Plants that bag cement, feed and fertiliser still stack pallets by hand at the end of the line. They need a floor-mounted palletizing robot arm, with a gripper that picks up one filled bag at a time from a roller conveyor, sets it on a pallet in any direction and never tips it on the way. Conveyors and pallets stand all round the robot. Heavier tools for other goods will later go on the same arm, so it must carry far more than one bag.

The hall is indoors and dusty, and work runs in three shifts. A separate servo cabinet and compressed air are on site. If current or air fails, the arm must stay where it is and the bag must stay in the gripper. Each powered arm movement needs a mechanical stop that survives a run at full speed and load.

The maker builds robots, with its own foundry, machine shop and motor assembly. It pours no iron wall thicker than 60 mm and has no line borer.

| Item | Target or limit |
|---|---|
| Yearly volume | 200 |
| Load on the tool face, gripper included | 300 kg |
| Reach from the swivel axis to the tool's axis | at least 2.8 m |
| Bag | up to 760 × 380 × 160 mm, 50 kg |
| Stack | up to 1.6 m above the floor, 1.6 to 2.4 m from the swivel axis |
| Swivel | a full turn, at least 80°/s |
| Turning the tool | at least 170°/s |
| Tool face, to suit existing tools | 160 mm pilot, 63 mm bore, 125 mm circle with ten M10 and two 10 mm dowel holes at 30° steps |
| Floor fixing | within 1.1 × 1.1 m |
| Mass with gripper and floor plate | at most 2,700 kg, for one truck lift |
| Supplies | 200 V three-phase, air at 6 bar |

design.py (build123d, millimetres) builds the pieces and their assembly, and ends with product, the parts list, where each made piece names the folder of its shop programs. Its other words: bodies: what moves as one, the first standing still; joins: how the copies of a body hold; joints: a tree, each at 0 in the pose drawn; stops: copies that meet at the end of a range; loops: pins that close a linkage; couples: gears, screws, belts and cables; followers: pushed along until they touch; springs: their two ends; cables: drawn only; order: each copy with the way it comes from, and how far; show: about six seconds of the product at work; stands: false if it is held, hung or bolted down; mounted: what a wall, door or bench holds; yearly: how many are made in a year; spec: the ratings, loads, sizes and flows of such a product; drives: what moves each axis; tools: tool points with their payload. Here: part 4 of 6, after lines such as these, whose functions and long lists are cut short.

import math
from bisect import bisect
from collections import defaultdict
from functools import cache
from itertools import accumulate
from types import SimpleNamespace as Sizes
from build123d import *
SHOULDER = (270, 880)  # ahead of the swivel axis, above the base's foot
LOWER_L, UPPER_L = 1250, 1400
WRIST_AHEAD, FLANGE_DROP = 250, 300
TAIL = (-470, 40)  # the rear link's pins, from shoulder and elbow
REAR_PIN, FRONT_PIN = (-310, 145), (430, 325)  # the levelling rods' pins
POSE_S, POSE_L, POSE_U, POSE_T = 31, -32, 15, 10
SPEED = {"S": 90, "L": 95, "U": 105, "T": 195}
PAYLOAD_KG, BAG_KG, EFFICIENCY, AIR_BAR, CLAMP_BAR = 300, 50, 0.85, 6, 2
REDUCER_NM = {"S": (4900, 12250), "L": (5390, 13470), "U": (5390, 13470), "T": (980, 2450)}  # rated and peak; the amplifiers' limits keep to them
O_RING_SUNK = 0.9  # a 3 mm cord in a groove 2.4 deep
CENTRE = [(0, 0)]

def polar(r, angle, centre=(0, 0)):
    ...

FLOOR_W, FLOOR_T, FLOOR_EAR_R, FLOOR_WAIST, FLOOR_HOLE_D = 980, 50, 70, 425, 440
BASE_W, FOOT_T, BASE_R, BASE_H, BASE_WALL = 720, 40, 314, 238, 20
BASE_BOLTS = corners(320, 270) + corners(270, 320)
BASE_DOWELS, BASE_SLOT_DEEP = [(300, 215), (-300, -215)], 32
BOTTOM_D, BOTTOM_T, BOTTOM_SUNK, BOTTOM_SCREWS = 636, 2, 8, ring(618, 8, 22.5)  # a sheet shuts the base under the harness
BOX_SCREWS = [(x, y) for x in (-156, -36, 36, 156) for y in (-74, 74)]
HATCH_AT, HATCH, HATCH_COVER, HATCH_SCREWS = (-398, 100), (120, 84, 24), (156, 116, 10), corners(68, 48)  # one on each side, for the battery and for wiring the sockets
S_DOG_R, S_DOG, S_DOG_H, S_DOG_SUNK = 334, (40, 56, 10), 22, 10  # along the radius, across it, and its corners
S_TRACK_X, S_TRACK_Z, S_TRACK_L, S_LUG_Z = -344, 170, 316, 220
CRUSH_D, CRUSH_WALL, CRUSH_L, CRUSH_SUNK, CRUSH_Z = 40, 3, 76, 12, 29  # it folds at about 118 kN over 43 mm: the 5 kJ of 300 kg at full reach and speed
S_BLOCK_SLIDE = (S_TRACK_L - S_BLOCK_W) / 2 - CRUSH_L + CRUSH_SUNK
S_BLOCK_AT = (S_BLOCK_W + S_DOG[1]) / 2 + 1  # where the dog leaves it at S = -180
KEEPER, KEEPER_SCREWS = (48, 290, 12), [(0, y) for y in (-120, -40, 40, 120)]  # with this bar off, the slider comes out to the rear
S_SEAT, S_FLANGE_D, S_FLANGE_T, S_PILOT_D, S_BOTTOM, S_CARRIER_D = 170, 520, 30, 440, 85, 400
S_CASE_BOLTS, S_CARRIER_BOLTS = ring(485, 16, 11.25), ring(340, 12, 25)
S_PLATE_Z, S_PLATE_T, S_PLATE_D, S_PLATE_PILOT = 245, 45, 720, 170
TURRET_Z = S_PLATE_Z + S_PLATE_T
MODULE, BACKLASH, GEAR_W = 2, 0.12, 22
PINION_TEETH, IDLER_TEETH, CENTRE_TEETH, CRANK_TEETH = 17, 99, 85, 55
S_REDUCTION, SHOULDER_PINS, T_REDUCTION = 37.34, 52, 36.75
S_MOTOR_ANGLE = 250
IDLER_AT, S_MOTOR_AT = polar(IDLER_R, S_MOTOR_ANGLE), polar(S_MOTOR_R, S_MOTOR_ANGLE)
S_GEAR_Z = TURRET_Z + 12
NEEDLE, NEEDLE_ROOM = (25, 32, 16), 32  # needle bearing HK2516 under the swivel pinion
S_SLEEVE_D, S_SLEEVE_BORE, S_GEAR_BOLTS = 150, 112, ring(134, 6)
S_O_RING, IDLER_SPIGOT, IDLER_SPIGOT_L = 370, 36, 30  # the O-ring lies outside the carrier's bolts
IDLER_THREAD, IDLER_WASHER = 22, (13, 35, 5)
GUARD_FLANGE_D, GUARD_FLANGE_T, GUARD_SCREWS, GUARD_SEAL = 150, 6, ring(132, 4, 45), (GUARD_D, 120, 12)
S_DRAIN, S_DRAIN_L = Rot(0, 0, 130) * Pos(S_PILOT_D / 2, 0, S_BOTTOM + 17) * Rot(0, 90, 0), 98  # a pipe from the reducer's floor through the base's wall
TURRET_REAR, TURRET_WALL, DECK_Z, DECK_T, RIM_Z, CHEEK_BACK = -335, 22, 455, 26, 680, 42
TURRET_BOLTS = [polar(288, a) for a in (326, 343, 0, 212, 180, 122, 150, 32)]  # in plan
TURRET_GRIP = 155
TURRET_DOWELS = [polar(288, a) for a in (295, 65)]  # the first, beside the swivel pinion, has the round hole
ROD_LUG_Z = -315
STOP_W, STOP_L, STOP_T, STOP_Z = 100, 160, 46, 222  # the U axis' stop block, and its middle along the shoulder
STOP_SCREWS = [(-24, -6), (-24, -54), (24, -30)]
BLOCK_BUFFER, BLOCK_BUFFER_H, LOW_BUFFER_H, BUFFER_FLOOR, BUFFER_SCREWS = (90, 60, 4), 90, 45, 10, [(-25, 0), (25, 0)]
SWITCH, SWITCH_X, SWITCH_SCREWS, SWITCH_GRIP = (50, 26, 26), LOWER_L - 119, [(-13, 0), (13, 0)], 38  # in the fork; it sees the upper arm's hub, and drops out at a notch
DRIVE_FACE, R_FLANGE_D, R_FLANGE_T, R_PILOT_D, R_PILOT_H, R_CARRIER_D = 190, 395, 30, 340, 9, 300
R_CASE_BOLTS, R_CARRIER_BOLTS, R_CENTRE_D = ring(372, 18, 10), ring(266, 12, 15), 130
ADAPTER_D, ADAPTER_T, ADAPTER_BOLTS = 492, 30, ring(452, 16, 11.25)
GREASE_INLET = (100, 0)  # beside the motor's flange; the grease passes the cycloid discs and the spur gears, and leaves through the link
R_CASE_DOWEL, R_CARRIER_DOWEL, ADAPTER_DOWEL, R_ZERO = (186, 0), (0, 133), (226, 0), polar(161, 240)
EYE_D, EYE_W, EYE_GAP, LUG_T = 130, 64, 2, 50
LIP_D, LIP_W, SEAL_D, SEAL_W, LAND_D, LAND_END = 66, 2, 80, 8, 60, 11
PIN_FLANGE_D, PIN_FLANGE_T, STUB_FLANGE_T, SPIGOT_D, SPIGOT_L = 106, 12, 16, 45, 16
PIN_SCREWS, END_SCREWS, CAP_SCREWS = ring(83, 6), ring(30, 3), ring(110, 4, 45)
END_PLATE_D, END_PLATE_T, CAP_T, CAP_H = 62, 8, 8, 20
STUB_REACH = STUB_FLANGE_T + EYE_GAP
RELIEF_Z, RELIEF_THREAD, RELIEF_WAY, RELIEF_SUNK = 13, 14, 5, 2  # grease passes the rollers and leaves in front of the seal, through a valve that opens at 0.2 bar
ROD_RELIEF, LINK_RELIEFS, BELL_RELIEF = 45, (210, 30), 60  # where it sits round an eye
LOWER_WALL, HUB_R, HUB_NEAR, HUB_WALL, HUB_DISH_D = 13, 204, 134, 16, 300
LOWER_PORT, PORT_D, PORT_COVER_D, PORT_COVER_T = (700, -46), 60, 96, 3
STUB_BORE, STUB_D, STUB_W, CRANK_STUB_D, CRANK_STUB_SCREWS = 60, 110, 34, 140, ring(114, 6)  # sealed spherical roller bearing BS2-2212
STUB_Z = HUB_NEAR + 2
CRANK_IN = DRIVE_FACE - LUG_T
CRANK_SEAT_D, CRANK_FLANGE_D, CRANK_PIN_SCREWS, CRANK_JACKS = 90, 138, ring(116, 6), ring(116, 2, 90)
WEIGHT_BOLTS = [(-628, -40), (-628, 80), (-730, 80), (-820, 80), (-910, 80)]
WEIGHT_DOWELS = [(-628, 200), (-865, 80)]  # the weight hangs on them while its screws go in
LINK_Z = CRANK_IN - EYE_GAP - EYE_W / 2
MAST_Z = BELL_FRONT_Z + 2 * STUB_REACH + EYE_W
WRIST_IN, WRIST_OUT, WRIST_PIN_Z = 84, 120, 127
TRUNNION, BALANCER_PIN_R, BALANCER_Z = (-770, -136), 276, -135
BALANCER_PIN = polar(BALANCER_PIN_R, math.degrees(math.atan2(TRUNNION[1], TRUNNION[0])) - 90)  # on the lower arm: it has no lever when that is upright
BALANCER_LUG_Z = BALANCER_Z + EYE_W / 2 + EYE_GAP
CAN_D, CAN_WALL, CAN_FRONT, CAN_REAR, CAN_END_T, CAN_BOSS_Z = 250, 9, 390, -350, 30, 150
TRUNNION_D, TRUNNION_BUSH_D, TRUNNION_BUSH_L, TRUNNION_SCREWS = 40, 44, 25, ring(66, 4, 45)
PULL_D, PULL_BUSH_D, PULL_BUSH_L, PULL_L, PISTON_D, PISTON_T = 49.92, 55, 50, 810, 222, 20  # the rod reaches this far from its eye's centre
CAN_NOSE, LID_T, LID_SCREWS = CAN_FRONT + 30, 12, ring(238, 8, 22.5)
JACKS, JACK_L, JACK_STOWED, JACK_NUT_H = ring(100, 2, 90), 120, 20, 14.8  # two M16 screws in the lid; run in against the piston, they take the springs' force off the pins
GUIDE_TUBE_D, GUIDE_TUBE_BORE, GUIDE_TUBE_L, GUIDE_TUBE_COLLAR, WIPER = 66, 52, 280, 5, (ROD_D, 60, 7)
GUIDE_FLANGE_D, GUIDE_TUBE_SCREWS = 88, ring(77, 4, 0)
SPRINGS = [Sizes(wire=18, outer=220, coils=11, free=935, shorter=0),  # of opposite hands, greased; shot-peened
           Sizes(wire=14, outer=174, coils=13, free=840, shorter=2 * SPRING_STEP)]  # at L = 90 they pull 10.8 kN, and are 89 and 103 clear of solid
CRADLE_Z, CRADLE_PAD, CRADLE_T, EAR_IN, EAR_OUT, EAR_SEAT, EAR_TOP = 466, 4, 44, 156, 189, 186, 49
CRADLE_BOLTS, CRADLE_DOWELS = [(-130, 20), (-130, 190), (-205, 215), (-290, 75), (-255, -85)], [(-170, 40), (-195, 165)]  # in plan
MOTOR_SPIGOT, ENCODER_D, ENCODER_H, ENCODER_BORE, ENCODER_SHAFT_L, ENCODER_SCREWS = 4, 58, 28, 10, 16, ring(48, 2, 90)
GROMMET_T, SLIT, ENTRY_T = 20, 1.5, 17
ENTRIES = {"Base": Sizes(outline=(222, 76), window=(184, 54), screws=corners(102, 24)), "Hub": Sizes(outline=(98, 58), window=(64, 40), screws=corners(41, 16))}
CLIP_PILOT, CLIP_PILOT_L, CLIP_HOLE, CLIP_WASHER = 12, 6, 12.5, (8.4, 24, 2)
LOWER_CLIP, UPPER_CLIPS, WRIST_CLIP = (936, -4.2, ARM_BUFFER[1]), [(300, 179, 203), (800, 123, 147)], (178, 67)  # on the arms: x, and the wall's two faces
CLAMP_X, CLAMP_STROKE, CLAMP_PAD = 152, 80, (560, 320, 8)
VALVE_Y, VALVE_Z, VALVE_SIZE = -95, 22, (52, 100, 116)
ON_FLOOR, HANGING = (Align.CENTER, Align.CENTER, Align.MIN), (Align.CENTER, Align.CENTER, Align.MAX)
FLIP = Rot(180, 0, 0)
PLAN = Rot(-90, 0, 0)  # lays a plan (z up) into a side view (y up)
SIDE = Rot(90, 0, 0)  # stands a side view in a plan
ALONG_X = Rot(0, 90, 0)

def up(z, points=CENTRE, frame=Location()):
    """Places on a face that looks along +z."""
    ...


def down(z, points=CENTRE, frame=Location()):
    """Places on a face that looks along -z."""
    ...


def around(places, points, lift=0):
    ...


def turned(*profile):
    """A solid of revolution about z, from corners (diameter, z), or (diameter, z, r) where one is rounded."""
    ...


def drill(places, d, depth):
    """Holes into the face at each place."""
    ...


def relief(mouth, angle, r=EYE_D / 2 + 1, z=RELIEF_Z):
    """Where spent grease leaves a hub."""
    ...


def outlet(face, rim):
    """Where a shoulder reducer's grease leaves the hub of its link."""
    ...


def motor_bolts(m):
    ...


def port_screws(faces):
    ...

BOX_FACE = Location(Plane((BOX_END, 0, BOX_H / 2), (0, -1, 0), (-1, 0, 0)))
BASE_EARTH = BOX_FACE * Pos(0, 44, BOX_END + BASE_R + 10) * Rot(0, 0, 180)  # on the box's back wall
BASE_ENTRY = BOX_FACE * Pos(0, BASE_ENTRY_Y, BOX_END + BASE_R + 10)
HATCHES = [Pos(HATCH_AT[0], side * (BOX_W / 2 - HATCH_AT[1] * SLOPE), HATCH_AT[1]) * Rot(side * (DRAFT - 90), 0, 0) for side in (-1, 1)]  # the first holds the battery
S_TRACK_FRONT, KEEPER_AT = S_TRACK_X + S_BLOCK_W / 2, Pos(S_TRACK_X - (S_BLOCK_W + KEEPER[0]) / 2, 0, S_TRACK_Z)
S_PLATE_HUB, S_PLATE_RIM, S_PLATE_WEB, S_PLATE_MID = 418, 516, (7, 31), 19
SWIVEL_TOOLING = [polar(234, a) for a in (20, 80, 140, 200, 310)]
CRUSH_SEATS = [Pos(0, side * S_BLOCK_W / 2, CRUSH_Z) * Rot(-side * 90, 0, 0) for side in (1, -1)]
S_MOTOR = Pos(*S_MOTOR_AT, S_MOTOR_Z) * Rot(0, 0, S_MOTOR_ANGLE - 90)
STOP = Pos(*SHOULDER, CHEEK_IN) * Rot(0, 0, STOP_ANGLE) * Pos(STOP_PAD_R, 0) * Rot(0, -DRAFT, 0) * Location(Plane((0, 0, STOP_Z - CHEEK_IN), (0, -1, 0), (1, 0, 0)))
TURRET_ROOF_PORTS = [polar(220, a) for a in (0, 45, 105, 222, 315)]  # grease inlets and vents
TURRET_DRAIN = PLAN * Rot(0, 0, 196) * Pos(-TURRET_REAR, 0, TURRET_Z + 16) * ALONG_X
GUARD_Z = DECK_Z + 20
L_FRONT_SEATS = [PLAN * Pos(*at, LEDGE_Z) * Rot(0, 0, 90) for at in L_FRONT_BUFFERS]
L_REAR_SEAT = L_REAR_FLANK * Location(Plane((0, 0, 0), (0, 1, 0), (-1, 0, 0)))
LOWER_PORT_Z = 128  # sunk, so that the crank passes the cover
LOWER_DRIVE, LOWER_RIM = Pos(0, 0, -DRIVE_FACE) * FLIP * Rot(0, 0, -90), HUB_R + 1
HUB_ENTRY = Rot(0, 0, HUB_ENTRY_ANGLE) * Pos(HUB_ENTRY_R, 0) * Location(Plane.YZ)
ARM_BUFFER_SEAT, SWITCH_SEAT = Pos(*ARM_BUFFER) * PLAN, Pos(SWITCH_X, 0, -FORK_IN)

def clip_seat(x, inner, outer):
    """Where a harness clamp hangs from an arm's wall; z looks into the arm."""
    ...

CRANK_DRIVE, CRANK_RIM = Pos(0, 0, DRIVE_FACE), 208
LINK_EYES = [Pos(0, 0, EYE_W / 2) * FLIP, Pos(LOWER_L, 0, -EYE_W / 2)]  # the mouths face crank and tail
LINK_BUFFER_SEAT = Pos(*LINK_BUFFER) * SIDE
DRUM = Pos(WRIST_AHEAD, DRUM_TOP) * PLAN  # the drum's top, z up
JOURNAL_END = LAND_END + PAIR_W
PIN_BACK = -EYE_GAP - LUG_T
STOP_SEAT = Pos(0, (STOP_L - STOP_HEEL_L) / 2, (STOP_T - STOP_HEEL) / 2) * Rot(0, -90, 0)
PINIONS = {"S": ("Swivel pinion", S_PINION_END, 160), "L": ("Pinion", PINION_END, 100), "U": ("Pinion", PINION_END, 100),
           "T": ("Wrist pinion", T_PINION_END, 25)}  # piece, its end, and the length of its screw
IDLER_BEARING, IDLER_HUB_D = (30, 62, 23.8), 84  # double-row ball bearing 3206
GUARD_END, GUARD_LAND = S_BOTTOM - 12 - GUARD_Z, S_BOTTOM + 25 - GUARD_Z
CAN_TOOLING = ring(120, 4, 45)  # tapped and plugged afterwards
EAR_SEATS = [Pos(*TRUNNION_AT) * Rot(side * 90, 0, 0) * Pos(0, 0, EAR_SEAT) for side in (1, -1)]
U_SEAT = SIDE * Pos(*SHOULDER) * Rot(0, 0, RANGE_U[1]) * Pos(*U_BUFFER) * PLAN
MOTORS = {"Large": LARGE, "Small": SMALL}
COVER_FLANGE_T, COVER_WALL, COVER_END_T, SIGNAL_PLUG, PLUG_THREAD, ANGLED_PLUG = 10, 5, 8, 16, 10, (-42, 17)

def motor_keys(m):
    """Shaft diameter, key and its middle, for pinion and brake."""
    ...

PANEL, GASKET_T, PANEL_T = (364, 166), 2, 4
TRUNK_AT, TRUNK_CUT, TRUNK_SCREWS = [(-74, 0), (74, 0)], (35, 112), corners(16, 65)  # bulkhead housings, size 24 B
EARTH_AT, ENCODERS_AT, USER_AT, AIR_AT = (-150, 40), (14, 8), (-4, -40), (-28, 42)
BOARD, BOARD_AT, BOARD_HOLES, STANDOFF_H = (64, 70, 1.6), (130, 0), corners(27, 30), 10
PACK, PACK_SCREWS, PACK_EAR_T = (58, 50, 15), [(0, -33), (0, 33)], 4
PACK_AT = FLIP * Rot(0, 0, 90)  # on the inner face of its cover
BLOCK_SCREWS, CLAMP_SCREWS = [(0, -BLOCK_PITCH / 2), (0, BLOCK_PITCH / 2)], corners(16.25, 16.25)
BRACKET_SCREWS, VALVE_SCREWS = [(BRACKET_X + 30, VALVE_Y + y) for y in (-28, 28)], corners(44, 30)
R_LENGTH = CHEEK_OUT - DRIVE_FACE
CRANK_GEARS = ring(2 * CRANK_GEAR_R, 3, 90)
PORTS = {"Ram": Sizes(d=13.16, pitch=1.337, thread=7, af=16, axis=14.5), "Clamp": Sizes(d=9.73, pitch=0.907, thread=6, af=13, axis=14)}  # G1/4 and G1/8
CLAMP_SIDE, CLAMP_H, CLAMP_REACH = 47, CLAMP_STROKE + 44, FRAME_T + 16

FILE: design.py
CLAMP_ELBOWS = [Location(Plane((0, CLAMP_SIDE / 2, z), (1, 0, 0), (0, 1, 0))) for z in (8.2, CLAMP_H - 8.2)]


@cache
def make_clamp_cylinder():
    with BuildPart() as body:
        with BuildSketch():
            RectangleRounded(CLAMP_SIDE, CLAMP_SIDE, 5)
        extrude(amount=CLAMP_H)
        add(turned((0, 0), (12.06, 0), (12.06, 20), (32.1, 20), (32.1, 32 + CLAMP_STROKE), (0, 32 + CLAMP_STROKE)), mode=Mode.SUBTRACT)
        drill(down(0, CLAMP_SCREWS), 6, 16)
        drill(CLAMP_ELBOWS, PORTS["Clamp"].d, 7)
    return body.part


@cache
def make_clamp_rod():
    return turned((8, -CLAMP_REACH), (12, -CLAMP_REACH), (12, 20 + CLAMP_STROKE), (32, 20 + CLAMP_STROKE), (32, 32 + CLAMP_STROKE), (0, 32 + CLAMP_STROKE),
                  (0, 16 - CLAMP_REACH), (8, 16 - CLAMP_REACH))


@cache
def make_valve_terminal():
    """z = 0 is its mounting face."""
    depth, width, height = VALVE_SIZE
    with BuildPart() as valves:
        Box(height, width, depth - 22, align=ON_FLOOR)
        with Locations(*[(6, y, depth - 22) for y in (-32, 0, 32)]):
            Box(height - 20, 28, 22, align=ON_FLOOR)
        drill(down(0, VALVE_SCREWS), 5, 12)
    return valves.part


# Catalogue unit: grease nipple DIN 71412 A
GREASE_NIPPLE_D = 6  # thread, major diameter
GREASE_NIPPLE_DEEP = 5.5  # length of the thread
GREASE_NIPPLE_AF = 7  # hexagon, across flats
GREASE_NIPPLE_BODY = 3  # height of the hexagon
GREASE_NIPPLE_ANGLE = 0  # the head's lean from the thread's axis
GREASE_NIPPLE_Z = 3  # height at which the head's axis leaves the thread's
GREASE_NIPPLE_OUT = 0  # along the head's axis to its foot
GREASE_NIPPLE_HEAD = 6.5  # diameter of the head's bead, which the coupler grips


def make_grease_nipple_nipple():
    lean = math.radians(GREASE_NIPPLE_ANGLE)
    along = (math.sin(lean), 0, math.cos(lean))
    with BuildPart() as nipple:
        Cylinder(GREASE_NIPPLE_D / 2, GREASE_NIPPLE_DEEP, align=(Align.CENTER, Align.CENTER, Align.MAX))
        chamfer(nipple.edges().group_by(Axis.Z)[0], 0.6)
        with BuildSketch():
            RegularPolygon(GREASE_NIPPLE_AF / 2, 6, major_radius=False, rotation=30)  # a flat faces +x
        extrude(amount=GREASE_NIPPLE_BODY)
        with BuildSketch(Plane(origin=(0, 0, GREASE_NIPPLE_Z), x_dir=(along[2], 0, -along[0]), z_dir=(0, -1, 0))):  # half the head
            f = GREASE_NIPPLE_OUT
            Polygon((0, 0), (3, 0), (3, f), (2.45, f + 1.4), (2.45, f + 2.8), (GREASE_NIPPLE_HEAD / 2, f + 3.8), (GREASE_NIPPLE_HEAD / 2, f + 4.9), (1.6, f + 7.5),
                    (0, f + 7.5), align=None)
        revolve(axis=Axis((0, 0, GREASE_NIPPLE_Z), along))
        with Locations(Plane(origin=(0, 0, GREASE_NIPPLE_Z), x_dir=(along[2], 0, -along[0]), z_dir=along).offset(GREASE_NIPPLE_OUT + 7.5)):
            Cylinder(1, 1, mode=Mode.SUBTRACT)
            with Locations((0, 0, -0.9)):
                Sphere(0.9)  # the ball that closes it
        with Locations((0, 0, -GREASE_NIPPLE_DEEP)):
            Cylinder(1.25, GREASE_NIPPLE_DEEP + GREASE_NIPPLE_Z, align=(Align.CENTER, Align.CENTER, Align.MIN), mode=Mode.SUBTRACT)
    return nipple.part


# Catalogue unit: taper roller bearing 30210, at the wrist and in the bell crank
TIP_BEARING_BORE = 50  # bore
TIP_BEARING_OD = 90  # outside diameter
TIP_BEARING_T = 21.75  # width in all, back to back
TIP_BEARING_B = 20  # width of the inner ring
TIP_BEARING_CW = 17  # width of the outer ring
TIP_BEARING_RI = 1.5  # inner ring: corner radius at the back, smallest
TIP_BEARING_RO = 1.5  # outer ring: corner radius at the back, smallest
TIP_BEARING_ROLLER = 9.4  # roller diameter, middle
TIP_BEARING_N = 20  # rollers
TIP_BEARING_ANGLE = 15.996  # outer raceway from the axis
TIP_BEARING_LEAN = 14.12  # roller axis from the shaft's axis
TIP_BEARING_APEX = -127.99  # height where the cones meet
TIP_BEARING_S = 143.474  # from there to the roller's middle


def make_tip_bearing_outer_ring():
    slope = math.tan(math.radians(TIP_BEARING_ANGLE))
    with BuildPart() as ring:
        Cylinder(TIP_BEARING_OD / 2, TIP_BEARING_CW, align=(Align.CENTER, Align.CENTER, Align.MIN))
        fillet(ring.edges().filter_by(GeomType.CIRCLE).sort_by(Axis.Z)[0], TIP_BEARING_RO)
        Cone(0.04 - TIP_BEARING_APEX * slope, 0.04 + (TIP_BEARING_CW - TIP_BEARING_APEX) * slope, TIP_BEARING_CW, align=(Align.CENTER, Align.CENTER, Align.MIN),
             mode=Mode.SUBTRACT)
    return ring.part


def make_tip_bearing_inner_ring():
    half = math.radians(TIP_BEARING_ANGLE - TIP_BEARING_LEAN)  # the roller's own taper
    slope = math.tan(math.radians(TIP_BEARING_LEAN) - half)
    long = 0.68 * TIP_BEARING_B
    low, high = TIP_BEARING_T - 0.87 * TIP_BEARING_B, TIP_BEARING_T - 0.19 * TIP_BEARING_B  # the raceway lies between two ribs
    r_low, r_high = (low - TIP_BEARING_APEX) * slope + 0.05, (high - TIP_BEARING_APEX) * slope + 0.05
    cage = (TIP_BEARING_BORE + TIP_BEARING_OD) / 4 + 0.2 * TIP_BEARING_ROLLER
    flare = 0.41 * TIP_BEARING_B * math.tan(math.radians(TIP_BEARING_LEAN))
    with BuildPart() as ring:
        with Locations((0, 0, (low + high) / 2)):
            Cone(cage - flare, cage + flare, 0.82 * TIP_BEARING_B)
            Cone(cage - flare - 0.12 * TIP_BEARING_ROLLER, cage + flare - 0.12 * TIP_BEARING_ROLLER, 0.82 * TIP_BEARING_B, mode=Mode.SUBTRACT)
        with Locations(*[Rot(0, 0, 360 * k / TIP_BEARING_N) * Pos(0, 0, TIP_BEARING_APEX) * Rot(0, TIP_BEARING_LEAN, 0) * Pos(0, 0, TIP_BEARING_S)
                         for k in range(TIP_BEARING_N)]):
            Cone((TIP_BEARING_S - long / 2) * math.tan(half), (TIP_BEARING_S + long / 2) * math.tan(half), long)
        with BuildSketch(Plane.XZ):
            Polygon((TIP_BEARING_BORE / 2, TIP_BEARING_T - TIP_BEARING_B), (r_low + 0.12 * TIP_BEARING_ROLLER, TIP_BEARING_T - TIP_BEARING_B),
                    (r_low + 0.12 * TIP_BEARING_ROLLER, low), (r_low, low), (r_high, high),
                    (r_high + 0.35 * TIP_BEARING_ROLLER, high), (r_high + 0.35 * TIP_BEARING_ROLLER, TIP_BEARING_T), (TIP_BEARING_BORE / 2, TIP_BEARING_T), align=None)
        revolve(axis=Axis.Z)
        fillet(ring.edges().filter_by(GeomType.CIRCLE).group_by(Axis.Z)[-1].sort_by(SortBy.RADIUS)[0], TIP_BEARING_RI)
    return ring.part


# Catalogue unit: taper roller bearing 30214, at the elbow
ELBOW_BEARING_BORE = 70  # bore
ELBOW_BEARING_OD = 125  # outside diameter
ELBOW_BEARING_T = 26.25  # width in all, back to back
ELBOW_BEARING_B = 24  # width of the inner ring
ELBOW_BEARING_CW = 21  # width of the outer ring
ELBOW_BEARING_RI = 2  # inner ring: corner radius at the back, smallest
ELBOW_BEARING_RO = 1.5  # outer ring: corner radius at the back, smallest
ELBOW_BEARING_ROLLER = 12.9  # roller diameter, middle
ELBOW_BEARING_N = 20  # rollers
ELBOW_BEARING_ANGLE = 15.996  # outer raceway from the axis
ELBOW_BEARING_LEAN = 14.144  # roller axis from the shaft's axis
ELBOW_BEARING_APEX = -179.922  # height where the cones meet
ELBOW_BEARING_S = 199.5  # from there to the roller's middle


def make_elbow_bearing_outer_ring():
    slope = math.tan(math.radians(ELBOW_BEARING_ANGLE))
    with BuildPart() as ring:
        Cylinder(ELBOW_BEARING_OD / 2, ELBOW_BEARING_CW, align=(Align.CENTER, Align.CENTER, Align.MIN))
        fillet(ring.edges().filter_by(GeomType.CIRCLE).sort_by(Axis.Z)[0], ELBOW_BEARING_RO)
        Cone(0.04 - ELBOW_BEARING_APEX * slope, 0.04 + (ELBOW_BEARING_CW - ELBOW_BEARING_APEX) * slope, ELBOW_BEARING_CW, align=(Align.CENTER, Align.CENTER, Align.MIN),
             mode=Mode.SUBTRACT)
    return ring.part


def make_elbow_bearing_inner_ring():
    half = math.radians(ELBOW_BEARING_ANGLE - ELBOW_BEARING_LEAN)  # the roller's own taper
    slope = math.tan(math.radians(ELBOW_BEARING_LEAN) - half)
    long = 0.68 * ELBOW_BEARING_B
    low, high = ELBOW_BEARING_T - 0.87 * ELBOW_BEARING_B, ELBOW_BEARING_T - 0.19 * ELBOW_BEARING_B  # the raceway lies between two ribs
    r_low, r_high = (low - ELBOW_BEARING_APEX) * slope + 0.05, (high - ELBOW_BEARING_APEX) * slope + 0.05
    cage = (ELBOW_BEARING_BORE + ELBOW_BEARING_OD) / 4 + 0.2 * ELBOW_BEARING_ROLLER
    flare = 0.41 * ELBOW_BEARING_B * math.tan(math.radians(ELBOW_BEARING_LEAN))
    with BuildPart() as ring:
        with Locations((0, 0, (low + high) / 2)):
            Cone(cage - flare, cage + flare, 0.82 * ELBOW_BEARING_B)
            Cone(cage - flare - 0.12 * ELBOW_BEARING_ROLLER, cage + flare - 0.12 * ELBOW_BEARING_ROLLER, 0.82 * ELBOW_BEARING_B, mode=Mode.SUBTRACT)
        with Locations(*[Rot(0, 0, 360 * k / ELBOW_BEARING_N) * Pos(0, 0, ELBOW_BEARING_APEX) * Rot(0, ELBOW_BEARING_LEAN, 0) * Pos(0, 0, ELBOW_BEARING_S)
                         for k in range(ELBOW_BEARING_N)]):
            Cone((ELBOW_BEARING_S - long / 2) * math.tan(half), (ELBOW_BEARING_S + long / 2) * math.tan(half), long)
        with BuildSketch(Plane.XZ):
            Polygon((ELBOW_BEARING_BORE / 2, ELBOW_BEARING_T - ELBOW_BEARING_B), (r_low + 0.12 * ELBOW_BEARING_ROLLER, ELBOW_BEARING_T - ELBOW_BEARING_B),
                    (r_low + 0.12 * ELBOW_BEARING_ROLLER, low), (r_low, low), (r_high, high),
                    (r_high + 0.35 * ELBOW_BEARING_ROLLER, high), (r_high + 0.35 * ELBOW_BEARING_ROLLER, ELBOW_BEARING_T),
                    (ELBOW_BEARING_BORE / 2, ELBOW_BEARING_T), align=None)
        revolve(axis=Axis.Z)
        fillet(ring.edges().filter_by(GeomType.CIRCLE).group_by(Axis.Z)[-1].sort_by(SortBy.RADIUS)[0], ELBOW_BEARING_RI)
    return ring.part


# Catalogue unit: pillow block UCP206
PILLOW_BLOCK_H = 42.9  # shaft height
PILLOW_BLOCK_L = 165  # length of the foot
PILLOW_BLOCK_A = 48  # width of the foot
PILLOW_BLOCK_E = 121  # bolt spacing
PILLOW_BLOCK_HOLE = 17  # bolt slot width
PILLOW_BLOCK_SLOT = 21  # bolt slot length
PILLOW_BLOCK_G = 17  # foot thickness at the bolts
PILLOW_BLOCK_TOP = 84  # height in all
PILLOW_BLOCK_BODY = 31  # width of the housing round the bearing
PILLOW_BLOCK_BORE = 30  # shaft diameter
PILLOW_BLOCK_SEAT = 62  # ball seat of the insert
PILLOW_BLOCK_B = 38.1  # inner ring's length
PILLOW_BLOCK_SHORT = 15.9  # inner ring from the middle to its short end
PILLOW_BLOCK_BO = 19  # insert's outer ring width
PILLOW_BLOCK_RIM = 39.7  # inner ring's outside
PILLOW_BLOCK_GRUB = 6  # two grub screws, 120 degrees apart
PILLOW_BLOCK_END = 3.5  # grub screws from the long end
INNER_RING = Location((0, PILLOW_BLOCK_SHORT, PILLOW_BLOCK_H), (90, 0, 0))
GRUB_SCREWS = [Pos(0, 0, PILLOW_BLOCK_B - PILLOW_BLOCK_END) * Rot(0, 0, turn) * Pos(PILLOW_BLOCK_BORE / 2 + 6, 0) * Rot(0, 90, 0) for turn in (30, 150)]  # their tops


def make_pillow_block_housing():
    hub = PILLOW_BLOCK_TOP - PILLOW_BLOCK_H
    with BuildPart() as housing:
        with BuildSketch():
            RectangleRounded(PILLOW_BLOCK_L, PILLOW_BLOCK_A, 0.3 * PILLOW_BLOCK_A)
        extrude(amount=PILLOW_BLOCK_G)
        fillet(housing.edges().group_by(Axis.Z)[-1], 2)
        with BuildSketch(Plane.XZ):
            with Locations((0, PILLOW_BLOCK_H)):
                Circle(hub)
            Polygon((-1.12 * hub, 0.5 * PILLOW_BLOCK_G), (1.12 * hub, 0.5 * PILLOW_BLOCK_G), (hub, PILLOW_BLOCK_H), (-hub, PILLOW_BLOCK_H), align=None)
        extrude(amount=PILLOW_BLOCK_BODY / 2, both=True)
        split(bisect_by=Plane.XY)  # nothing hangs below the foot
        with Locations(Pos(0, 0, PILLOW_BLOCK_H) * Rot(0, 40, 0)):  # the grease nipple
            Cylinder(3.5, hub + 3, align=(Align.CENTER, Align.CENTER, Align.MIN))
            Cylinder(2.2, hub + 7, align=(Align.CENTER, Align.CENTER, Align.MIN))
        with Locations((0, 0, PILLOW_BLOCK_H)):
            Sphere(PILLOW_BLOCK_SEAT / 2 + 0.2, mode=Mode.SUBTRACT)  # the insert swivels in this seat
        with Locations((0, PILLOW_BLOCK_BODY / 2, PILLOW_BLOCK_H)):
            Box(PILLOW_BLOCK_BO + 0.6, PILLOW_BLOCK_BODY, PILLOW_BLOCK_SEAT + 0.4, mode=Mode.SUBTRACT)  # the insert goes in here, turned on edge
        Box(1.7 * hub, PILLOW_BLOCK_A - 14, 0.6 * PILLOW_BLOCK_G, mode=Mode.SUBTRACT)  # hollow below
        with BuildSketch():
            with Locations((-PILLOW_BLOCK_E / 2, 0), (PILLOW_BLOCK_E / 2, 0)):
                SlotOverall(PILLOW_BLOCK_SLOT, PILLOW_BLOCK_HOLE)
        extrude(amount=PILLOW_BLOCK_G, mode=Mode.SUBTRACT)
    return housing.part


def make_pillow_block_outer_ring():
    with BuildPart() as ring:
        Sphere(PILLOW_BLOCK_SEAT / 2)
        Cylinder(PILLOW_BLOCK_SEAT, PILLOW_BLOCK_BO, mode=Mode.INTERSECT)
        Cylinder(PILLOW_BLOCK_RIM / 2 + 0.05, PILLOW_BLOCK_BO, mode=Mode.SUBTRACT)
        with Locations((0, 0, -PILLOW_BLOCK_BO / 2), (0, 0, PILLOW_BLOCK_BO / 2)):
            Cylinder(0.2 * PILLOW_BLOCK_RIM + 0.3 * PILLOW_BLOCK_SEAT, 2.4, mode=Mode.SUBTRACT)  # the seals lie a little deep
    return Location((0, 0, PILLOW_BLOCK_H), (90, 0, 0)) * ring.part


def make_pillow_block_inner_ring():
    with BuildPart() as ring:
        Cylinder(PILLOW_BLOCK_RIM / 2, PILLOW_BLOCK_B, align=(Align.CENTER, Align.CENTER, Align.MIN))
        chamfer(ring.edges().filter_by(GeomType.CIRCLE), 0.6)
        Cylinder(PILLOW_BLOCK_BORE / 2, 3 * PILLOW_BLOCK_B, mode=Mode.SUBTRACT)
        drill(GRUB_SCREWS, PILLOW_BLOCK_GRUB, 8)
    return INNER_RING * ring.part


# ---------------------------------------------------------------- where the links stand

BASE = Pos(0, 0, FLOOR_T) * Rot(0, 0, -90)
SWIVEL = BASE * Rot(0, 0, POSE_S)
TURRET = SWIVEL * SIDE
AXIS = TURRET * Pos(*SHOULDER)
LOWER = AXIS * Rot(0, 0, 90 - POSE_L)
CRANK = AXIS * Rot(0, 0, POSE_U)
BELL = AXIS * Pos(*polar(LOWER_L, 90 - POSE_L))
UPPER = BELL * Rot(0, 0, POSE_U)
WRIST = BELL * Pos(*polar(UPPER_L, POSE_U))
LINK = CRANK * Pos(*TAIL, LINK_Z) * Rot(0, 0, 90 - POSE_L - POSE_U)
REAR_ROD = AXIS * Pos(*REAR_PIN, ROD_LUG_Z - STUB_REACH - EYE_W / 2) * Rot(0, 0, 90 - POSE_L)
FRONT_ROD = BELL * Pos(*FRONT_PIN, MAST_Z - STUB_REACH - EYE_W / 2) * Rot(0, 0, POSE_U)
HEAD_TOP = WRIST * DRUM
WRIST_CLAMP = WRIST * Pos(*WRIST_CLIP, -WRIST_IN) * Rot(0, 0, math.degrees(math.atan2(WRIST_CLIP[1], WRIST_CLIP[0])))
TOOL = WRIST * Pos(WRIST_AHEAD, -FLANGE_DROP) * PLAN * Rot(0, 0, POSE_T)
PULL_EYE = polar(BALANCER_PIN_R, math.degrees(math.atan2(BALANCER_PIN[1], BALANCER_PIN[0])) + 90 - POSE_L)
PULL = math.dist(PULL_EYE, TRUNNION)
CAN = AXIS * Pos(*TRUNNION, BALANCER_Z) * Rot(0, 0, math.degrees(math.atan2(PULL_EYE[1] - TRUNNION[1], PULL_EYE[0] - TRUNNION[0])))
SPRING_L = round(CAN_FRONT - CAN_END_T - PULL + PULL_L, 2)
PANEL_FACE = BASE * BOX_FACE * Pos(0, 0, GASKET_T + PANEL_T)
PANEL_EARTH = PANEL_FACE * Pos(*EARTH_AT, -PANEL_T) * FLIP
BATTERY = BASE * HATCHES[0] * Pos(0, 0, GASKET_T) * PACK_AT
X, Y, Z = Vector(1, 0, 0), Vector(0, 1, 0), Vector(0, 0, 1)


def point(frame, *at):
    return [round(v, 3) for v in (frame * Pos(*at)).position] if at else [round(v, 3) for v in frame.position]


def heading(frame, way=Z):
    return [round(v, 6) for v in (frame * Pos(way)).position - frame.position]

def meshing(tooth, toward, driver, follower):
    """Where a tooth of the follower stands, if the driver's stands at `tooth` and the follower lies `toward`."""
    return toward + 180 - (180 - driver * (toward - tooth)) / follower


# ---------------------------------------------------------------- putting it together

places, bodies = defaultdict(list), defaultdict(list)
joins, joints, stops, loops, couples, followers, drives, springs, cables, motors = [], [], [], [], [], [], [], [], [], {}


def place(name, body, at):
    places[name].append(at)
    copy = f"{name}-{len(places[name])}"
    if body:
        bodies[body].append(copy)
    return copy


class Job:
    """Steps of assembly. Each part comes from `way` in its own frame."""

    def __init__(self, name):
        self.name, self.steps = name, []

    def step(self, copies, frame, way, travel):
        """A list of moves in place of `way` is a path, from the part's place outward."""
        how = {"path": [heading(frame, move) for move in way]} if isinstance(way, list) else {"from": heading(frame, way), "travel": travel}
        self.steps.append({"put": copies, **(how if self.steps else {})})

    def put(self, name, body, at, way=Z, travel=60, **held):
        copies = [place(name, body, one) for one in at] if isinstance(at, list) else [place(name, body, at)]
        self.step(copies, at[0] if isinstance(at, list) else at, way, travel)
        joins.extend([copy, other, how] for copy in copies for how, other in held.items())
        return copies[0]

    def unit(self, parts, way=Z, travel=60):
        """The fixed and moving parts of one bought unit: (name, body, place)."""
        copies = [place(*part) for part in parts]
        self.step(copies, parts[0][2], way, travel)
        return copies

    def bearing(self, name, at, outer, inner, way=Z, travel=60):
        return self.unit([(f"{name} outer ring", outer, at), (f"{name} inner ring", inner, at)], way, travel)

    def screw(self, body, d, length, at, travel=None, way=Z):
        self.put(f"Screw M{d}x{length}", body, at, way, travel or length + 20)

    def fit(self, group, frame, way=Z, travel=80):
        self.steps.append({"group": group.name, "steps": group.steps})
        self.step([f"@{group.name}"], frame, way, travel)


def pressed(*pairs):
    joins.extend([a, b, "press"] for a, b in pairs)


def hinge(name, on, moves, frame, way=Z, **more):
    joints.append({"name": name, "type": "hinge", "on": on, "moves": moves, "at": point(frame), "axis": heading(frame, way), **more})


def slide(name, on, moves, frame, way, **more):
    joints.append({"name": name, "type": "slide", "on": on, "moves": moves, "at": point(frame), "axis": heading(frame, way), **more})


def close(first, second, frame):
    loops.append({"between": [first, second], "at": point(frame), "axis": heading(frame)})


def gear(follows, drive, ratio, between, **more):
    couples.append({"follows": follows, "drive": drive, "ratio": ratio, "between": between, **more})


def from_pose(limits, pose):
    return [limit - pose for limit in limits]


def fit_relief(job, body, face):
    job.put("Relief valve", body, face * Pos(0, 0, -RELIEF_SUNK), travel=30)


def line_eye(job, eye, mouth, body, pin_body, angle=ROD_RELIEF):
    """Seal, bearing and relief valve go into an eye; gives the bearing's inner ring."""
    job.put("Pivot seal", body, mouth * Pos(0, 0, LIP_W), travel=EYE_W + 10, press=eye)
    outer, inner = job.bearing("Pivot bearing", mouth, body, pin_body)
    pressed((outer, eye))
    fit_relief(job, body, relief(mouth, angle))
    return inner


def fit_stub(job, body, face):
    mouth = face * Pos(0, 0, STUB_REACH)
    stub = job.put("Pivot stub", body, mouth)
    job.screw(body, 10, 25, up(-EYE_GAP - 11, PIN_SCREWS, mouth), 100)
    return stub, mouth


def fit_pin(job, name, body, mouth):
    pin = job.put(name, body, mouth, -Z, 140)
    job.screw(body, 10, 30, down(PIN_BACK - PIN_FLANGE_T, PIN_SCREWS, mouth))
    return pin, mouth


def fit_clamp(job, body, at, wall, way, travel=0):
    """A harness clamp, screwed on through the wall."""
    job.put("Harness clamp", body, at, way, travel)
    grip = wall + CLIP_WASHER[2]
    job.put("Clamp washer", body, down(-wall, frame=at), travel=20)
    job.screw(body, 8, 5 * round((grip - CLIP_PILOT_L + 12) / 5), down(-grip, frame=at))


def fit_buffer(job, name, face):
    job.put(name, "turret", face, travel=30)
    job.screw("turret", 10, 25, up(BUFFER_FLOOR, BUFFER_SCREWS, face), BLOCK_BUFFER_H + 20)


def fit_entry(job, name, body, at):
    job.put(f"{name} entry frame", body, at, travel=170)
    job.screw(body, 5, 25, up(ENTRY_T, ENTRIES[name].screws, at), 170)


def shut_eye(job, pin, ring, mouth, body, pin_body, width=EYE_W, end=JOURNAL_END):
    """The end plate clamps the bearing on its pin, and the cap shuts the eye."""
    pressed((ring, pin[0]))
    job.put("End plate", pin_body, pin[1] * Pos(0, 0, end))
    job.screw(pin_body, 8, 20, up(end + END_PLATE_T, END_SCREWS, pin[1]))
    job.put("Pivot cap", body, mouth * Pos(0, 0, width))
    job.screw(body, 8, 20, up(width + CAP_T, CAP_SCREWS, mouth))
    job.put("Grease nipple", body, mouth * Pos(0, 0, width + CAP_H), travel=20)


def fit_motor(job, joint, size, at, body, ratio, plug_turn=0):
    """Builds a servo motor with its pinion and bolts it on; gives the pinion."""
    m, rotor, motor = MOTORS[size], f"{joint} rotor", Job(f"{joint} motor")
    shield = motor.put(f"{size} front shield", body, at)
    motor.put(f"{size} shaft seal", body, at * Pos(0, 0, m.front + MOTOR_SPIGOT - m.nose[2] - 2) * FLIP, -Z, press=shield)  # its lip faces the gears

    spindle = Job(f"{joint} spindle")
    axle = spindle.put(f"{size} motor shaft", rotor, at)
    magnets = spindle.put(f"{size} rotor", rotor, at * Pos(0, 0, m.stack_z), travel=m.top, press=axle)
    nose = spindle.bearing(f"{size} nose bearing", at * Pos(0, 0, m.front + MOTOR_SPIGOT - m.nose[2]), body, rotor, -Z, 110)
    heel = spindle.bearing(f"{size} heel bearing", at * Pos(0, 0, m.frame_end - MOTOR_SPIGOT), body, rotor, Z, 110)
    motor.fit(spindle, at, Z, 110)

    housing = Job(f"{joint} housing")
    frame = housing.put(f"{size} motor frame", body, at)
    stator = housing.put(f"{size} stator", body, at, travel=m.frame + 10, glue=frame)
    housing.put(f"{size} power plug", body, at * m.plug_at, travel=20)
    motor.fit(housing, at, Z, m.top)
    motor.put(f"{size} wave spring", body, at * Pos(0, 0, m.frame_end - MOTOR_SPIGOT + m.heel[2]), travel=100)
    motor.put(f"{size} rear shield", body, at, travel=120)

    for name, (d, key, z) in zip(("key", "brake key"), motor_keys(m)):
        motor.put(f"{size} {name}", rotor, at * Pos(d / 2 - 0.6 * key[1], 0, z), X, 30)
    motor.unit([(f"{size} brake", body, at * Pos(0, 0, m.brake_z)), (f"{size} brake disc", rotor, at * Pos(0, 0, m.brake_z))], travel=80)
    motor.screw(body, m.brake_screw, m.brake_screw_l, up(m.encoder_z, m.brake_screws, at))
    motor.unit([("Encoder", body, at * Pos(0, 0, m.encoder_z)), ("Code disc", rotor, at * Pos(0, 0, m.encoder_z))])
    motor.screw(rotor, 4, 10, up(m.encoder_z + ENCODER_SHAFT_L + 3, frame=at))
    motor.screw(body, 3, 35, up(m.encoder_z + ENCODER_H, ENCODER_SCREWS, at))
    motor.put(f"{size} motor cover", body, at, travel=m.cover)
    motor.screw(body, m.tie, m.tie_l, up(m.brake_z + COVER_FLANGE_T, m.ties, at))
    signal_at = at * Pos(0, 0, m.top) * Rot(0, 0, plug_turn)
    motor.put("Signal plug", body, signal_at, travel=20)
    pressed((nose[1], axle), (heel[1], axle), (nose[0], shield))

    motor.put(f"O-ring {m.o_ring}", body, at * Pos(0, 0, O_RING_SUNK), -Z, 70)
    name, end, screw = PINIONS[joint]
    pinion = motor.put(name, rotor, at, -Z, 70)
    if joint == "S":
        end -= 4
        motor.put("Pinion washer", rotor, at * Pos(0, 0, end), -Z)
    motor.screw(rotor, m.end_screw, screw, down(end, frame=at))
    job.fit(motor, at, Z, 30 - end)
    job.screw(body, m.bolt, m.bolt_l, up(m.front, motor_bolts(m), at), m.top)

    hinge(rotor, body, rotor, at)
    motors[joint] = Sizes(m=m, at=at, body=body, signal_at=signal_at)
    rated, peak = (min(round(torque * ratio * EFFICIENCY, -1), limit) for torque, limit in zip((m.rated, m.peak), REDUCER_NM[joint]))
    drives.append({"joint": joint, "by": [stator, magnets], "rated": rated, "peak": peak, "speed": SPEED[joint], "brake": True})
    return pinion


def fit_shoulder_drive(job, joint, body, case_at, side):
    """The reducer's case turns with the link; its carrier is held by the adapter on the cheek."""
    fixed = AXIS * Pos(0, 0, side * DRIVE_FACE) * (Location() if side > 0 else FLIP * Rot(0, 0, 180))
    reducer = Job(f"{joint} reducer")
    spurs = [("Shoulder spur gear", f"{joint} spur {k + 1}", fixed * Pos(*at) * Rot(0, 0, meshing(0, 90 + 120 * k, PINION_TEETH, CRANK_TEETH)))
             for k, at in enumerate(CRANK_GEARS)]
    carrier, case, *gears = reducer.unit([("Shoulder carrier", "turret", fixed), ("Shoulder case", body, case_at), *spurs])
    reducer.put("Dowel 12x50", "turret", up(R_LENGTH - 20, [R_CARRIER_DOWEL], fixed), press=carrier)  # the reducer stands on its carrier's back
    reducer.put("O-ring 345", body, case_at * Pos(0, 0, O_RING_SUNK), -Z, 30)
    reducer.put("O-ring 220", "turret", fixed * Pos(0, 0, R_LENGTH - O_RING_SUNK), Z, 30)
    job.fit(reducer, fixed, Z, R_LENGTH + 30)
    job.put("Dowel 12x50", body, up(-20, [R_CASE_DOWEL], case_at), travel=R_LENGTH + 50, press=case)
    job.screw(body, 12, 50, up(R_FLANGE_T, R_CASE_BOLTS, case_at), R_LENGTH + 30)
    cheek = fixed * Pos(0, 0, R_LENGTH)
    adapter = job.put("Adapter", "turret", cheek)
    job.put("Dowel 12x50", "turret", up(-20, [ADAPTER_DOWEL], cheek), press=adapter)
    job.screw("turret", 16, 35, up(ADAPTER_T - 17, R_CARRIER_BOLTS, cheek))
    job.screw("turret", 12, 40, up(ADAPTER_T - 13, ADAPTER_BOLTS, cheek))
    job.put("Plug M10", "turret", up(ADAPTER_T, [GREASE_INLET], cheek))
    pinion = fit_motor(job, joint, "Large", cheek * Pos(0, 0, ADAPTER_T), "turret", SHOULDER_PINS * CRANK_TEETH / PINION_TEETH)
    for (_, spur, at), copy in zip(spurs, gears):
        hinge(spur, "turret", spur, at)
        gear(spur, joint, SHOULDER_PINS, [copy, case], unit=True)
    gear(f"{joint} rotor", spurs[0][1], -CRANK_TEETH / PINION_TEETH, [pinion, gears[0]])


def build_rod(name, body, frame, length, mouths, pin_bodies):
    """A tube with an eye welded to each end; a mouth of +1 looks toward the counterweight's side."""
    rod, rings = Job(name), []
    tube = rod.put(f"{name} tube", body, frame)
    eyes = [frame * end * (FLIP if mouth > 0 else Location()) * Pos(0, 0, -EYE_W / 2) for end, mouth in zip((Location(), Pos(length, 0) * Rot(0, 0, 180)), mouths)]
    for eye, copy, pin_body in zip(eyes, [rod.put("Rod eye", body, eye, -X, 30, weld=tube) for eye in eyes], pin_bodies):
        rings.append(line_eye(rod, copy, eye, body, pin_body))
    return rod, eyes, rings


def build_base(job):
    job.put("Base", "base", BASE)
    panel = Job("connector plate")
    sheet = panel.put("Connector plate", "base", PANEL_FACE * Pos(0, 0, -PANEL_T))
    panel.put("Standoff", "base", down(0, [(BOARD_AT[0] + x, BOARD_AT[1] + y) for x, y in BOARD_HOLES], PANEL_FACE), -Z, 20, press=sheet)
    panel.put("Trunk socket", "base", up(0, TRUNK_AT, PANEL_FACE))
    panel.screw("base", 4, 8, around(up(4, TRUNK_AT, PANEL_FACE), TRUNK_SCREWS), 40)
    panel.put("Encoder socket", "base", up(0, [ENCODERS_AT], PANEL_FACE))
    panel.put("Large panel nut", "base", down(-PANEL_T, [ENCODERS_AT], PANEL_FACE))
    panel.put("User socket", "base", up(0, [USER_AT], PANEL_FACE))
    panel.put("Air inlet", "base", up(0, [AIR_AT], PANEL_FACE))
    panel.put("Panel nut", "base", down(-PANEL_T, [USER_AT, AIR_AT], PANEL_FACE))
    panel.screw("base", 6, 12, up(0, [EARTH_AT], PANEL_FACE))
    panel.put("Ring terminal", "base", PANEL_EARTH)
    panel.put("Nut M6", "base", PANEL_EARTH * Pos(0, 0, 1) * Rot(0, 0, 30))
    board = down(-STANDOFF_H, [BOARD_AT], PANEL_FACE)
    panel.put("Battery board", "base", board)
    panel.screw("base", 3, 6, around(board, BOARD_HOLES, BOARD[2]))
    fit_entry(job, "Base", "base", BASE * BASE_ENTRY)
    job.put("Ring terminal", "base", BASE * BASE_EARTH, travel=170)
    job.screw("base", 6, 12, up(1, frame=BASE * BASE_EARTH), 180)
    job.put("Gasket", "base", BASE * BOX_FACE)
    job.fit(panel, PANEL_FACE)
    job.screw("base", 6, 16, up(0, BOX_SCREWS, PANEL_FACE))


def close_base(job):
    """Once the harness is laid: the sockets are wired through the hatches, the base is shut and the robot set on its floor plate."""
    faces = [BASE * face for face in HATCHES]
    job.put("Hatch gasket", "base", faces[0])
    cover = Job("battery cover")
    cover.put("Battery cover", "base", faces[0] * Pos(0, 0, GASKET_T))
    cover.put("Battery pack", "base", BATTERY)
    cover.put("Battery holder", "base", BATTERY)
    cover.screw("base", 4, 8, around([BATTERY], PACK_SCREWS, PACK_EAR_T))
    job.fit(cover, faces[0])
    job.put("Hatch gasket", "base", faces[1])
    job.put("Hatch cover", "base", faces[1] * Pos(0, 0, GASKET_T))
    for face in faces:
        job.screw("base", 6, 16, up(GASKET_T + PANEL_T, HATCH_SCREWS, face))
    job.put("Bottom cover", "base", down(BOTTOM_SUNK, frame=BASE))
    job.screw("base", 5, 12, down(BOTTOM_SUNK - BOTTOM_T, BOTTOM_SCREWS, BASE))
    floor = Job("floor plate")
    plate = floor.put("Floor plate", "base", BASE * Pos(0, 0, -FLOOR_T))
    floor.put("Dowel 12x50", "base", up(-20, BASE_DOWELS, BASE), press=plate)
    job.fit(floor, BASE, -Z)
    for side in (1, -1):
        job.screw("base", 20, 80, up(FOOT_T - 2, [(x, y) for x, y in BASE_BOLTS if side * y > 0], BASE), way=[100 * Z, side * 700 * Y])


def build_swivel(job):
    idler_turn = meshing(S_MOTOR_ANGLE - 90, S_MOTOR_ANGLE + 180, PINION_TEETH, IDLER_TEETH)
    centre = SWIVEL * Rot(0, 0, meshing(idler_turn, S_MOTOR_ANGLE + 180, IDLER_TEETH, CENTRE_TEETH))
    idler_at = SWIVEL * Pos(*IDLER_AT, S_GEAR_Z) * Rot(0, 0, idler_turn)
    reducer = Job("S reducer")
    case, carrier, sleeve = reducer.unit([("Swivel case", "base", BASE), ("Swivel carrier", "turret", SWIVEL), ("Swivel input", "S input", centre)])
    reducer.put("Guard seal", "base", BASE * Pos(0, 0, S_BOTTOM), -Z, press=case)
    job.fit(reducer, BASE, Z, 200)
    job.screw("base", 12, 55, up(S_SEAT + S_FLANGE_T, S_CASE_BOLTS, BASE), 140)
    job.put("Drain pipe", "base", BASE * S_DRAIN, travel=120)
    job.put(f"O-ring {S_O_RING}", "turret", SWIVEL * Pos(0, 0, S_PLATE_Z - O_RING_SUNK), travel=120)
    slider, track = Job("swivel stop"), BASE * Pos(S_TRACK_X, S_BLOCK_AT, S_TRACK_Z)
    stop = slider.put("Swivel stop", "swivel stop", track)
    tubes = [slider.put("Crush tube", "swivel stop", track * face * Pos(0, 0, -CRUSH_SUNK), press=stop) for face in CRUSH_SEATS]
    job.fit(slider, BASE)
    job.put("Keeper", "base", BASE * KEEPER_AT)
    job.screw("base", 10, 25, up(KEEPER[2], KEEPER_SCREWS, BASE * KEEPER_AT))
    table = Job("swivel plate")
    plate = table.put("Swivel plate", "turret", SWIVEL * Pos(0, 0, S_PLATE_Z))
    dog = table.put("Swivel dog", "turret", SWIVEL * Pos(S_DOG_R, 0, S_PLATE_Z), -Z)
    table.screw("turret", 16, 40, down(S_PLATE_Z - S_DOG_H + 17, [(S_DOG_R, 0)], SWIVEL))
    table.put("Needle bearing", "turret", SWIVEL * Pos(*S_MOTOR_AT, TURRET_Z - NEEDLE[2]), press=plate)
    job.fit(table, SWIVEL, Z, 120)
    slide("swivel stop", "base", "swivel stop", track, Y, range=from_pose((-S_BLOCK_SLIDE, S_BLOCK_SLIDE), S_BLOCK_AT))
    stops.extend({"joint": "swivel stop", "at": side * S_BLOCK_SLIDE - S_BLOCK_AT, "between": [tube, "Base-1"]} for side, tube in zip((1, -1), tubes))
    followers.append({"joint": "swivel stop", "between": [stop, dog], "pushed": True})
    job.screw("turret", 16, 50, up(TURRET_Z - 17, S_CARRIER_BOLTS, SWIVEL), 120)
    job.put("Plug M10", "turret", up(S_PLATE_Z + S_PLATE_WEB[1], SWIVEL_TOOLING, SWIVEL), travel=80)
    job.put("Dowel 12x30", "turret", up(TURRET_Z - 16, TURRET_DOWELS, SWIVEL), press=plate)
    wheel = job.put("Centre gear", "S input", centre * Pos(0, 0, S_GEAR_Z))
    job.screw("S input", 8, 35, up(S_GEAR_Z + GEAR_W, S_GEAR_BOLTS, centre))

    pin = job.put("Idler pin", "turret", SWIVEL * Pos(*IDLER_AT, TURRET_Z), travel=100, press=plate)
    group = Job("idler")
    idler = group.put("Idler", "S idler", idler_at)
    outer, inner = group.bearing("Idler bearing", idler_at, "S idler", "turret", -Z)
    pressed((outer, idler), (inner, pin))
    job.fit(group, idler_at)
    job.put("Idler washer", "turret", idler_at * Pos(0, 0, IDLER_BEARING[2]))
    job.screw("turret", 12, 25, up(IDLER_BEARING[2] + IDLER_WASHER[2], frame=idler_at))

    turret = job.put("Turret", "turret", TURRET, Y, 120)
    job.screw("turret", 16, 180, up(TURRET_Z + TURRET_GRIP, TURRET_BOLTS, SWIVEL), 900)
    job.put("Plug M10", "turret", up(DECK_Z, TURRET_ROOF_PORTS, SWIVEL))
    job.put("Plug M10", "turret", TURRET * TURRET_DRAIN * Pos(0, 0, -2))
    top = SWIVEL * Pos(0, 0, GUARD_Z)
    tube = job.put("Guard tube", "turret", top, travel=420, press=turret)
    job.put("Edge guard", "turret", top * Pos(0, 0, GUARD_END), -Z, 20, press=tube)
    job.put("Swivel grommet", "turret", top * Pos(0, 0, -GROMMET_T), travel=30, press=tube)
    job.put("Guard flange", "turret", top)
    job.screw("turret", 6, 16, up(GUARD_FLANGE_T, GUARD_SCREWS, top))
    reduction = S_REDUCTION - 1  # the motor rides on the carrier
    pinion = fit_motor(job, "S", "Large", SWIVEL * S_MOTOR, "turret", reduction * CENTRE_TEETH / PINION_TEETH, -90)
    for face in L_FRONT_SEATS:
        fit_buffer(job, "Low block buffer", TURRET * face)
    fit_buffer(job, "Block buffer", TURRET * L_REAR_SEAT)
    job.put("Dowel 12x30", "turret", up(CRADLE_Z - 16, CRADLE_DOWELS, SWIVEL), press=turret)
    job.put("Cradle", "turret", SWIVEL)
    job.screw("turret", 16, 50, up(CRADLE_Z + CRADLE_T - 17, CRADLE_BOLTS, SWIVEL))
    fit_buffer(job, "Block buffer", SWIVEL * U_SEAT)

    hinge("S input", "turret", "S input", centre)
    hinge("S idler", "turret", "S idler", idler_at)
    gear("S input", "S", reduction, [sleeve, carrier], unit=True)
    gear("S idler", "S input", -CENTRE_TEETH / IDLER_TEETH, [idler, wheel])
    gear("S rotor", "S idler", -IDLER_TEETH / PINION_TEETH, [pinion, idler])


def build_balancer():
    """A press closes the springs while the piston's screw goes in. The jack screws then set the rod's length, and are run back and locked once both ends are pinned."""
    job, along = Job("balancer"), CAN * ALONG_X
    can = job.put("Balancer can", "balancer", CAN)
    job.put("Plug M10", "balancer", up(CAN_FRONT, CAN_TOOLING, along))
    guide, nose = Job("rod guide"), along * Pos(0, 0, CAN_NOSE)
    tube, wiper_z = guide.put("Rod guide", "balancer", nose), GUIDE_TUBE_COLLAR - WIPER[2]
    for face in up(wiper_z, frame=nose) + down(-GUIDE_TUBE_L, frame=nose):
        guide.put("Rod bush", "balancer", face * Pos(0, 0, -PULL_BUSH_L), travel=70, press=tube)
    guide.put("Rod wiper", "balancer", nose * Pos(0, 0, wiper_z), press=tube)
    job.fit(guide, nose, Z, GUIDE_TUBE_L + 20)
    job.screw("balancer", 5, 16, up(GUIDE_TUBE_COLLAR, GUIDE_TUBE_SCREWS, nose))
    for face in up(CAN_BOSS_Z, frame=CAN) + down(-CAN_BOSS_Z, frame=CAN):
        job.put("Trunnion bush", "balancer", face * Pos(0, 0, -TRUNNION_BUSH_L), press=can)
    rod, end = Job("balancer rod"), CAN * Pos(PULL, 0) * Rot(0, 0, 180)
    mouth = end * FLIP * Pos(0, 0, -EYE_W / 2)
    eye = rod.put("Rod eye", "balancer rod", mouth, -X, 30, weld=rod.put("Balancer rod", "balancer rod", end))
    ring = line_eye(rod, eye, mouth, "balancer rod", "lower arm")
    job.fit(rod, CAN, X, PULL_L)
    piston = along * Pos(0, 0, PULL - PULL_L)
    for name, spring in zip(("Outer spring", "Inner spring"), SPRINGS):
        foot = piston * Pos(0, 0, spring.shorter / 2)
        copy = job.put(name, None, foot, -Z, CAN_FRONT - CAN_REAR)
        springs.append({"copy": copy, "from": ["balancer rod", point(foot)], "to": ["balancer", point(foot, 0, 0, SPRING_L - spring.shorter)]})
    job.put("Piston", "balancer rod", piston, -Z, 200)
    job.screw("balancer rod", 20, 50, down(-PISTON_T, frame=piston), 200)
    job.put("Balancer lid", "balancer", down(CAN_REAR, frame=along))
    job.screw("balancer", 6, 25, down(CAN_REAR - LID_T, LID_SCREWS, along))
    job.put("Nut M16", "balancer", down(CAN_REAR - LID_T, JACKS, along))
    job.put("Jack screw", "balancer", down(CAN_REAR + JACK_STOWED - JACK_L, JACKS, along), travel=JACK_L)
    return job, ring, mouth


def build_shoulder(job):
    """Lower arm, balancer, crank and rear link are joined and strapped together on the bench, and lowered between the cheeks by the elbow's bore.

    Trunnions and counterweight follow when the reducers hold them. Gives the link's free bearing."""
    arm, hub = Job("lower arm"), LOWER * Pos(0, 0, HUB_NEAR)
    arm.put("Lower arm", "lower arm", LOWER)
    arm.put("Plug M10", "lower arm", LOWER * outlet(LOWER_DRIVE, LOWER_RIM) * Pos(0, 0, -1))
    fit_entry(arm, "Hub", "lower arm", LOWER * HUB_ENTRY)
    fit_clamp(arm, "lower arm", LOWER * clip_seat(*LOWER_CLIP), LOWER_CLIP[2] - LOWER_CLIP[1], Z, 120)
    arm.put("Buffer", "lower arm", LOWER * ARM_BUFFER_SEAT, travel=30)
    arm.put("Limit switch", "lower arm", LOWER * SWITCH_SEAT)
    arm.screw("lower arm", 6, 50, down(-SWITCH_GRIP, SWITCH_SCREWS, LOWER * SWITCH_SEAT))
    port = up(LOWER_PORT_Z, [LOWER_PORT], LOWER)
    arm.put("Lower port cover", "lower arm", port)
    arm.screw("lower arm", 6, 12, port_screws(around(port, CENTRE, PORT_COVER_T)))
    stub = arm.put("Crank stub", "lower arm", hub)
    arm.screw("lower arm", 10, 25, up(-11, CRANK_STUB_SCREWS, hub))
    _, inner = arm.bearing("Crank bearing", CRANK * Pos(0, 0, STUB_Z), "crank", "lower arm")
    pressed((inner, stub))
    pin = fit_pin(arm, "Pivot pin", "lower arm", down(BALANCER_LUG_Z - EYE_GAP, [BALANCER_PIN], LOWER)[0])
    balancer, ring, mouth = build_balancer()
    arm.fit(balancer, mouth, Z, 300)
    shut_eye(arm, pin, ring, mouth, "balancer rod", "lower arm")

    crank, link = Job("crank"), Job("rear link")
    plate = crank.put("Crank", "crank", CRANK)
    crank.put("Plug M10", "crank", CRANK * outlet(CRANK_DRIVE, CRANK_RIM) * Pos(0, 0, -1))
    crank.put("Dowel 12x50", "crank", up(DRIVE_FACE - 25, WEIGHT_DOWELS, CRANK), press=plate)
    mouth = down(CRANK_IN - EYE_GAP, [TAIL], CRANK)[0]
    pin = crank.put("Crank pin", "crank", mouth, -Z, 140, press=plate), mouth
    crank.screw("crank", 10, 35, down(PIN_BACK - PIN_FLANGE_T, CRANK_PIN_SCREWS, mouth))
    bar = link.put("Rear link", "rear link", LINK)
    link.put("Buffer", "rear link", LINK * LINK_BUFFER_SEAT, travel=30)
    rings = [line_eye(link, bar, LINK * eye, "rear link", body, angle) for eye, body, angle in zip(LINK_EYES, ("crank", "upper arm"), LINK_RELIEFS)]
    crank.fit(link, CRANK, -Z)
    shut_eye(crank, pin, rings[0], LINK * LINK_EYES[0], "rear link", "crank")
    arm.fit(crank, CRANK, Z, 120)

    job.fit(arm, AXIS, Y, 900)
    fit_shoulder_drive(job, "L", "lower arm", LOWER * LOWER_DRIVE, -1)
    fit_shoulder_drive(job, "U", "crank", CRANK * CRANK_DRIVE, 1)
    for ear in EAR_SEATS:
        job.put("Trunnion", "turret", SWIVEL * ear, [66 * Z, -400 * X])
        job.screw("turret", 6, 16, up(3, TRUNNION_SCREWS, SWIVEL * ear), way=[40 * Z, -400 * X])
    job.put("Counterweight", "crank", CRANK * Pos(0, 0, DRIVE_FACE))
    job.screw("crank", 16, 60, down(CRANK_IN + 17, WEIGHT_BOLTS, CRANK), way=[80 * Z, -500 * X])
    for ear in EAR_SEATS:
        job.put("Grease nipple", "turret", SWIVEL * ear * Pos(0, 0, 10), [20 * Z, -400 * X])
    job.put("Stop block", "turret", TURRET * STOP)
    job.screw("turret", 16, 55, up(STOP_T - 17, STOP_SCREWS, TURRET * STOP))
    fit_buffer(job, "Block buffer", TURRET * STOP * STOP_SEAT)
    return rings[1]
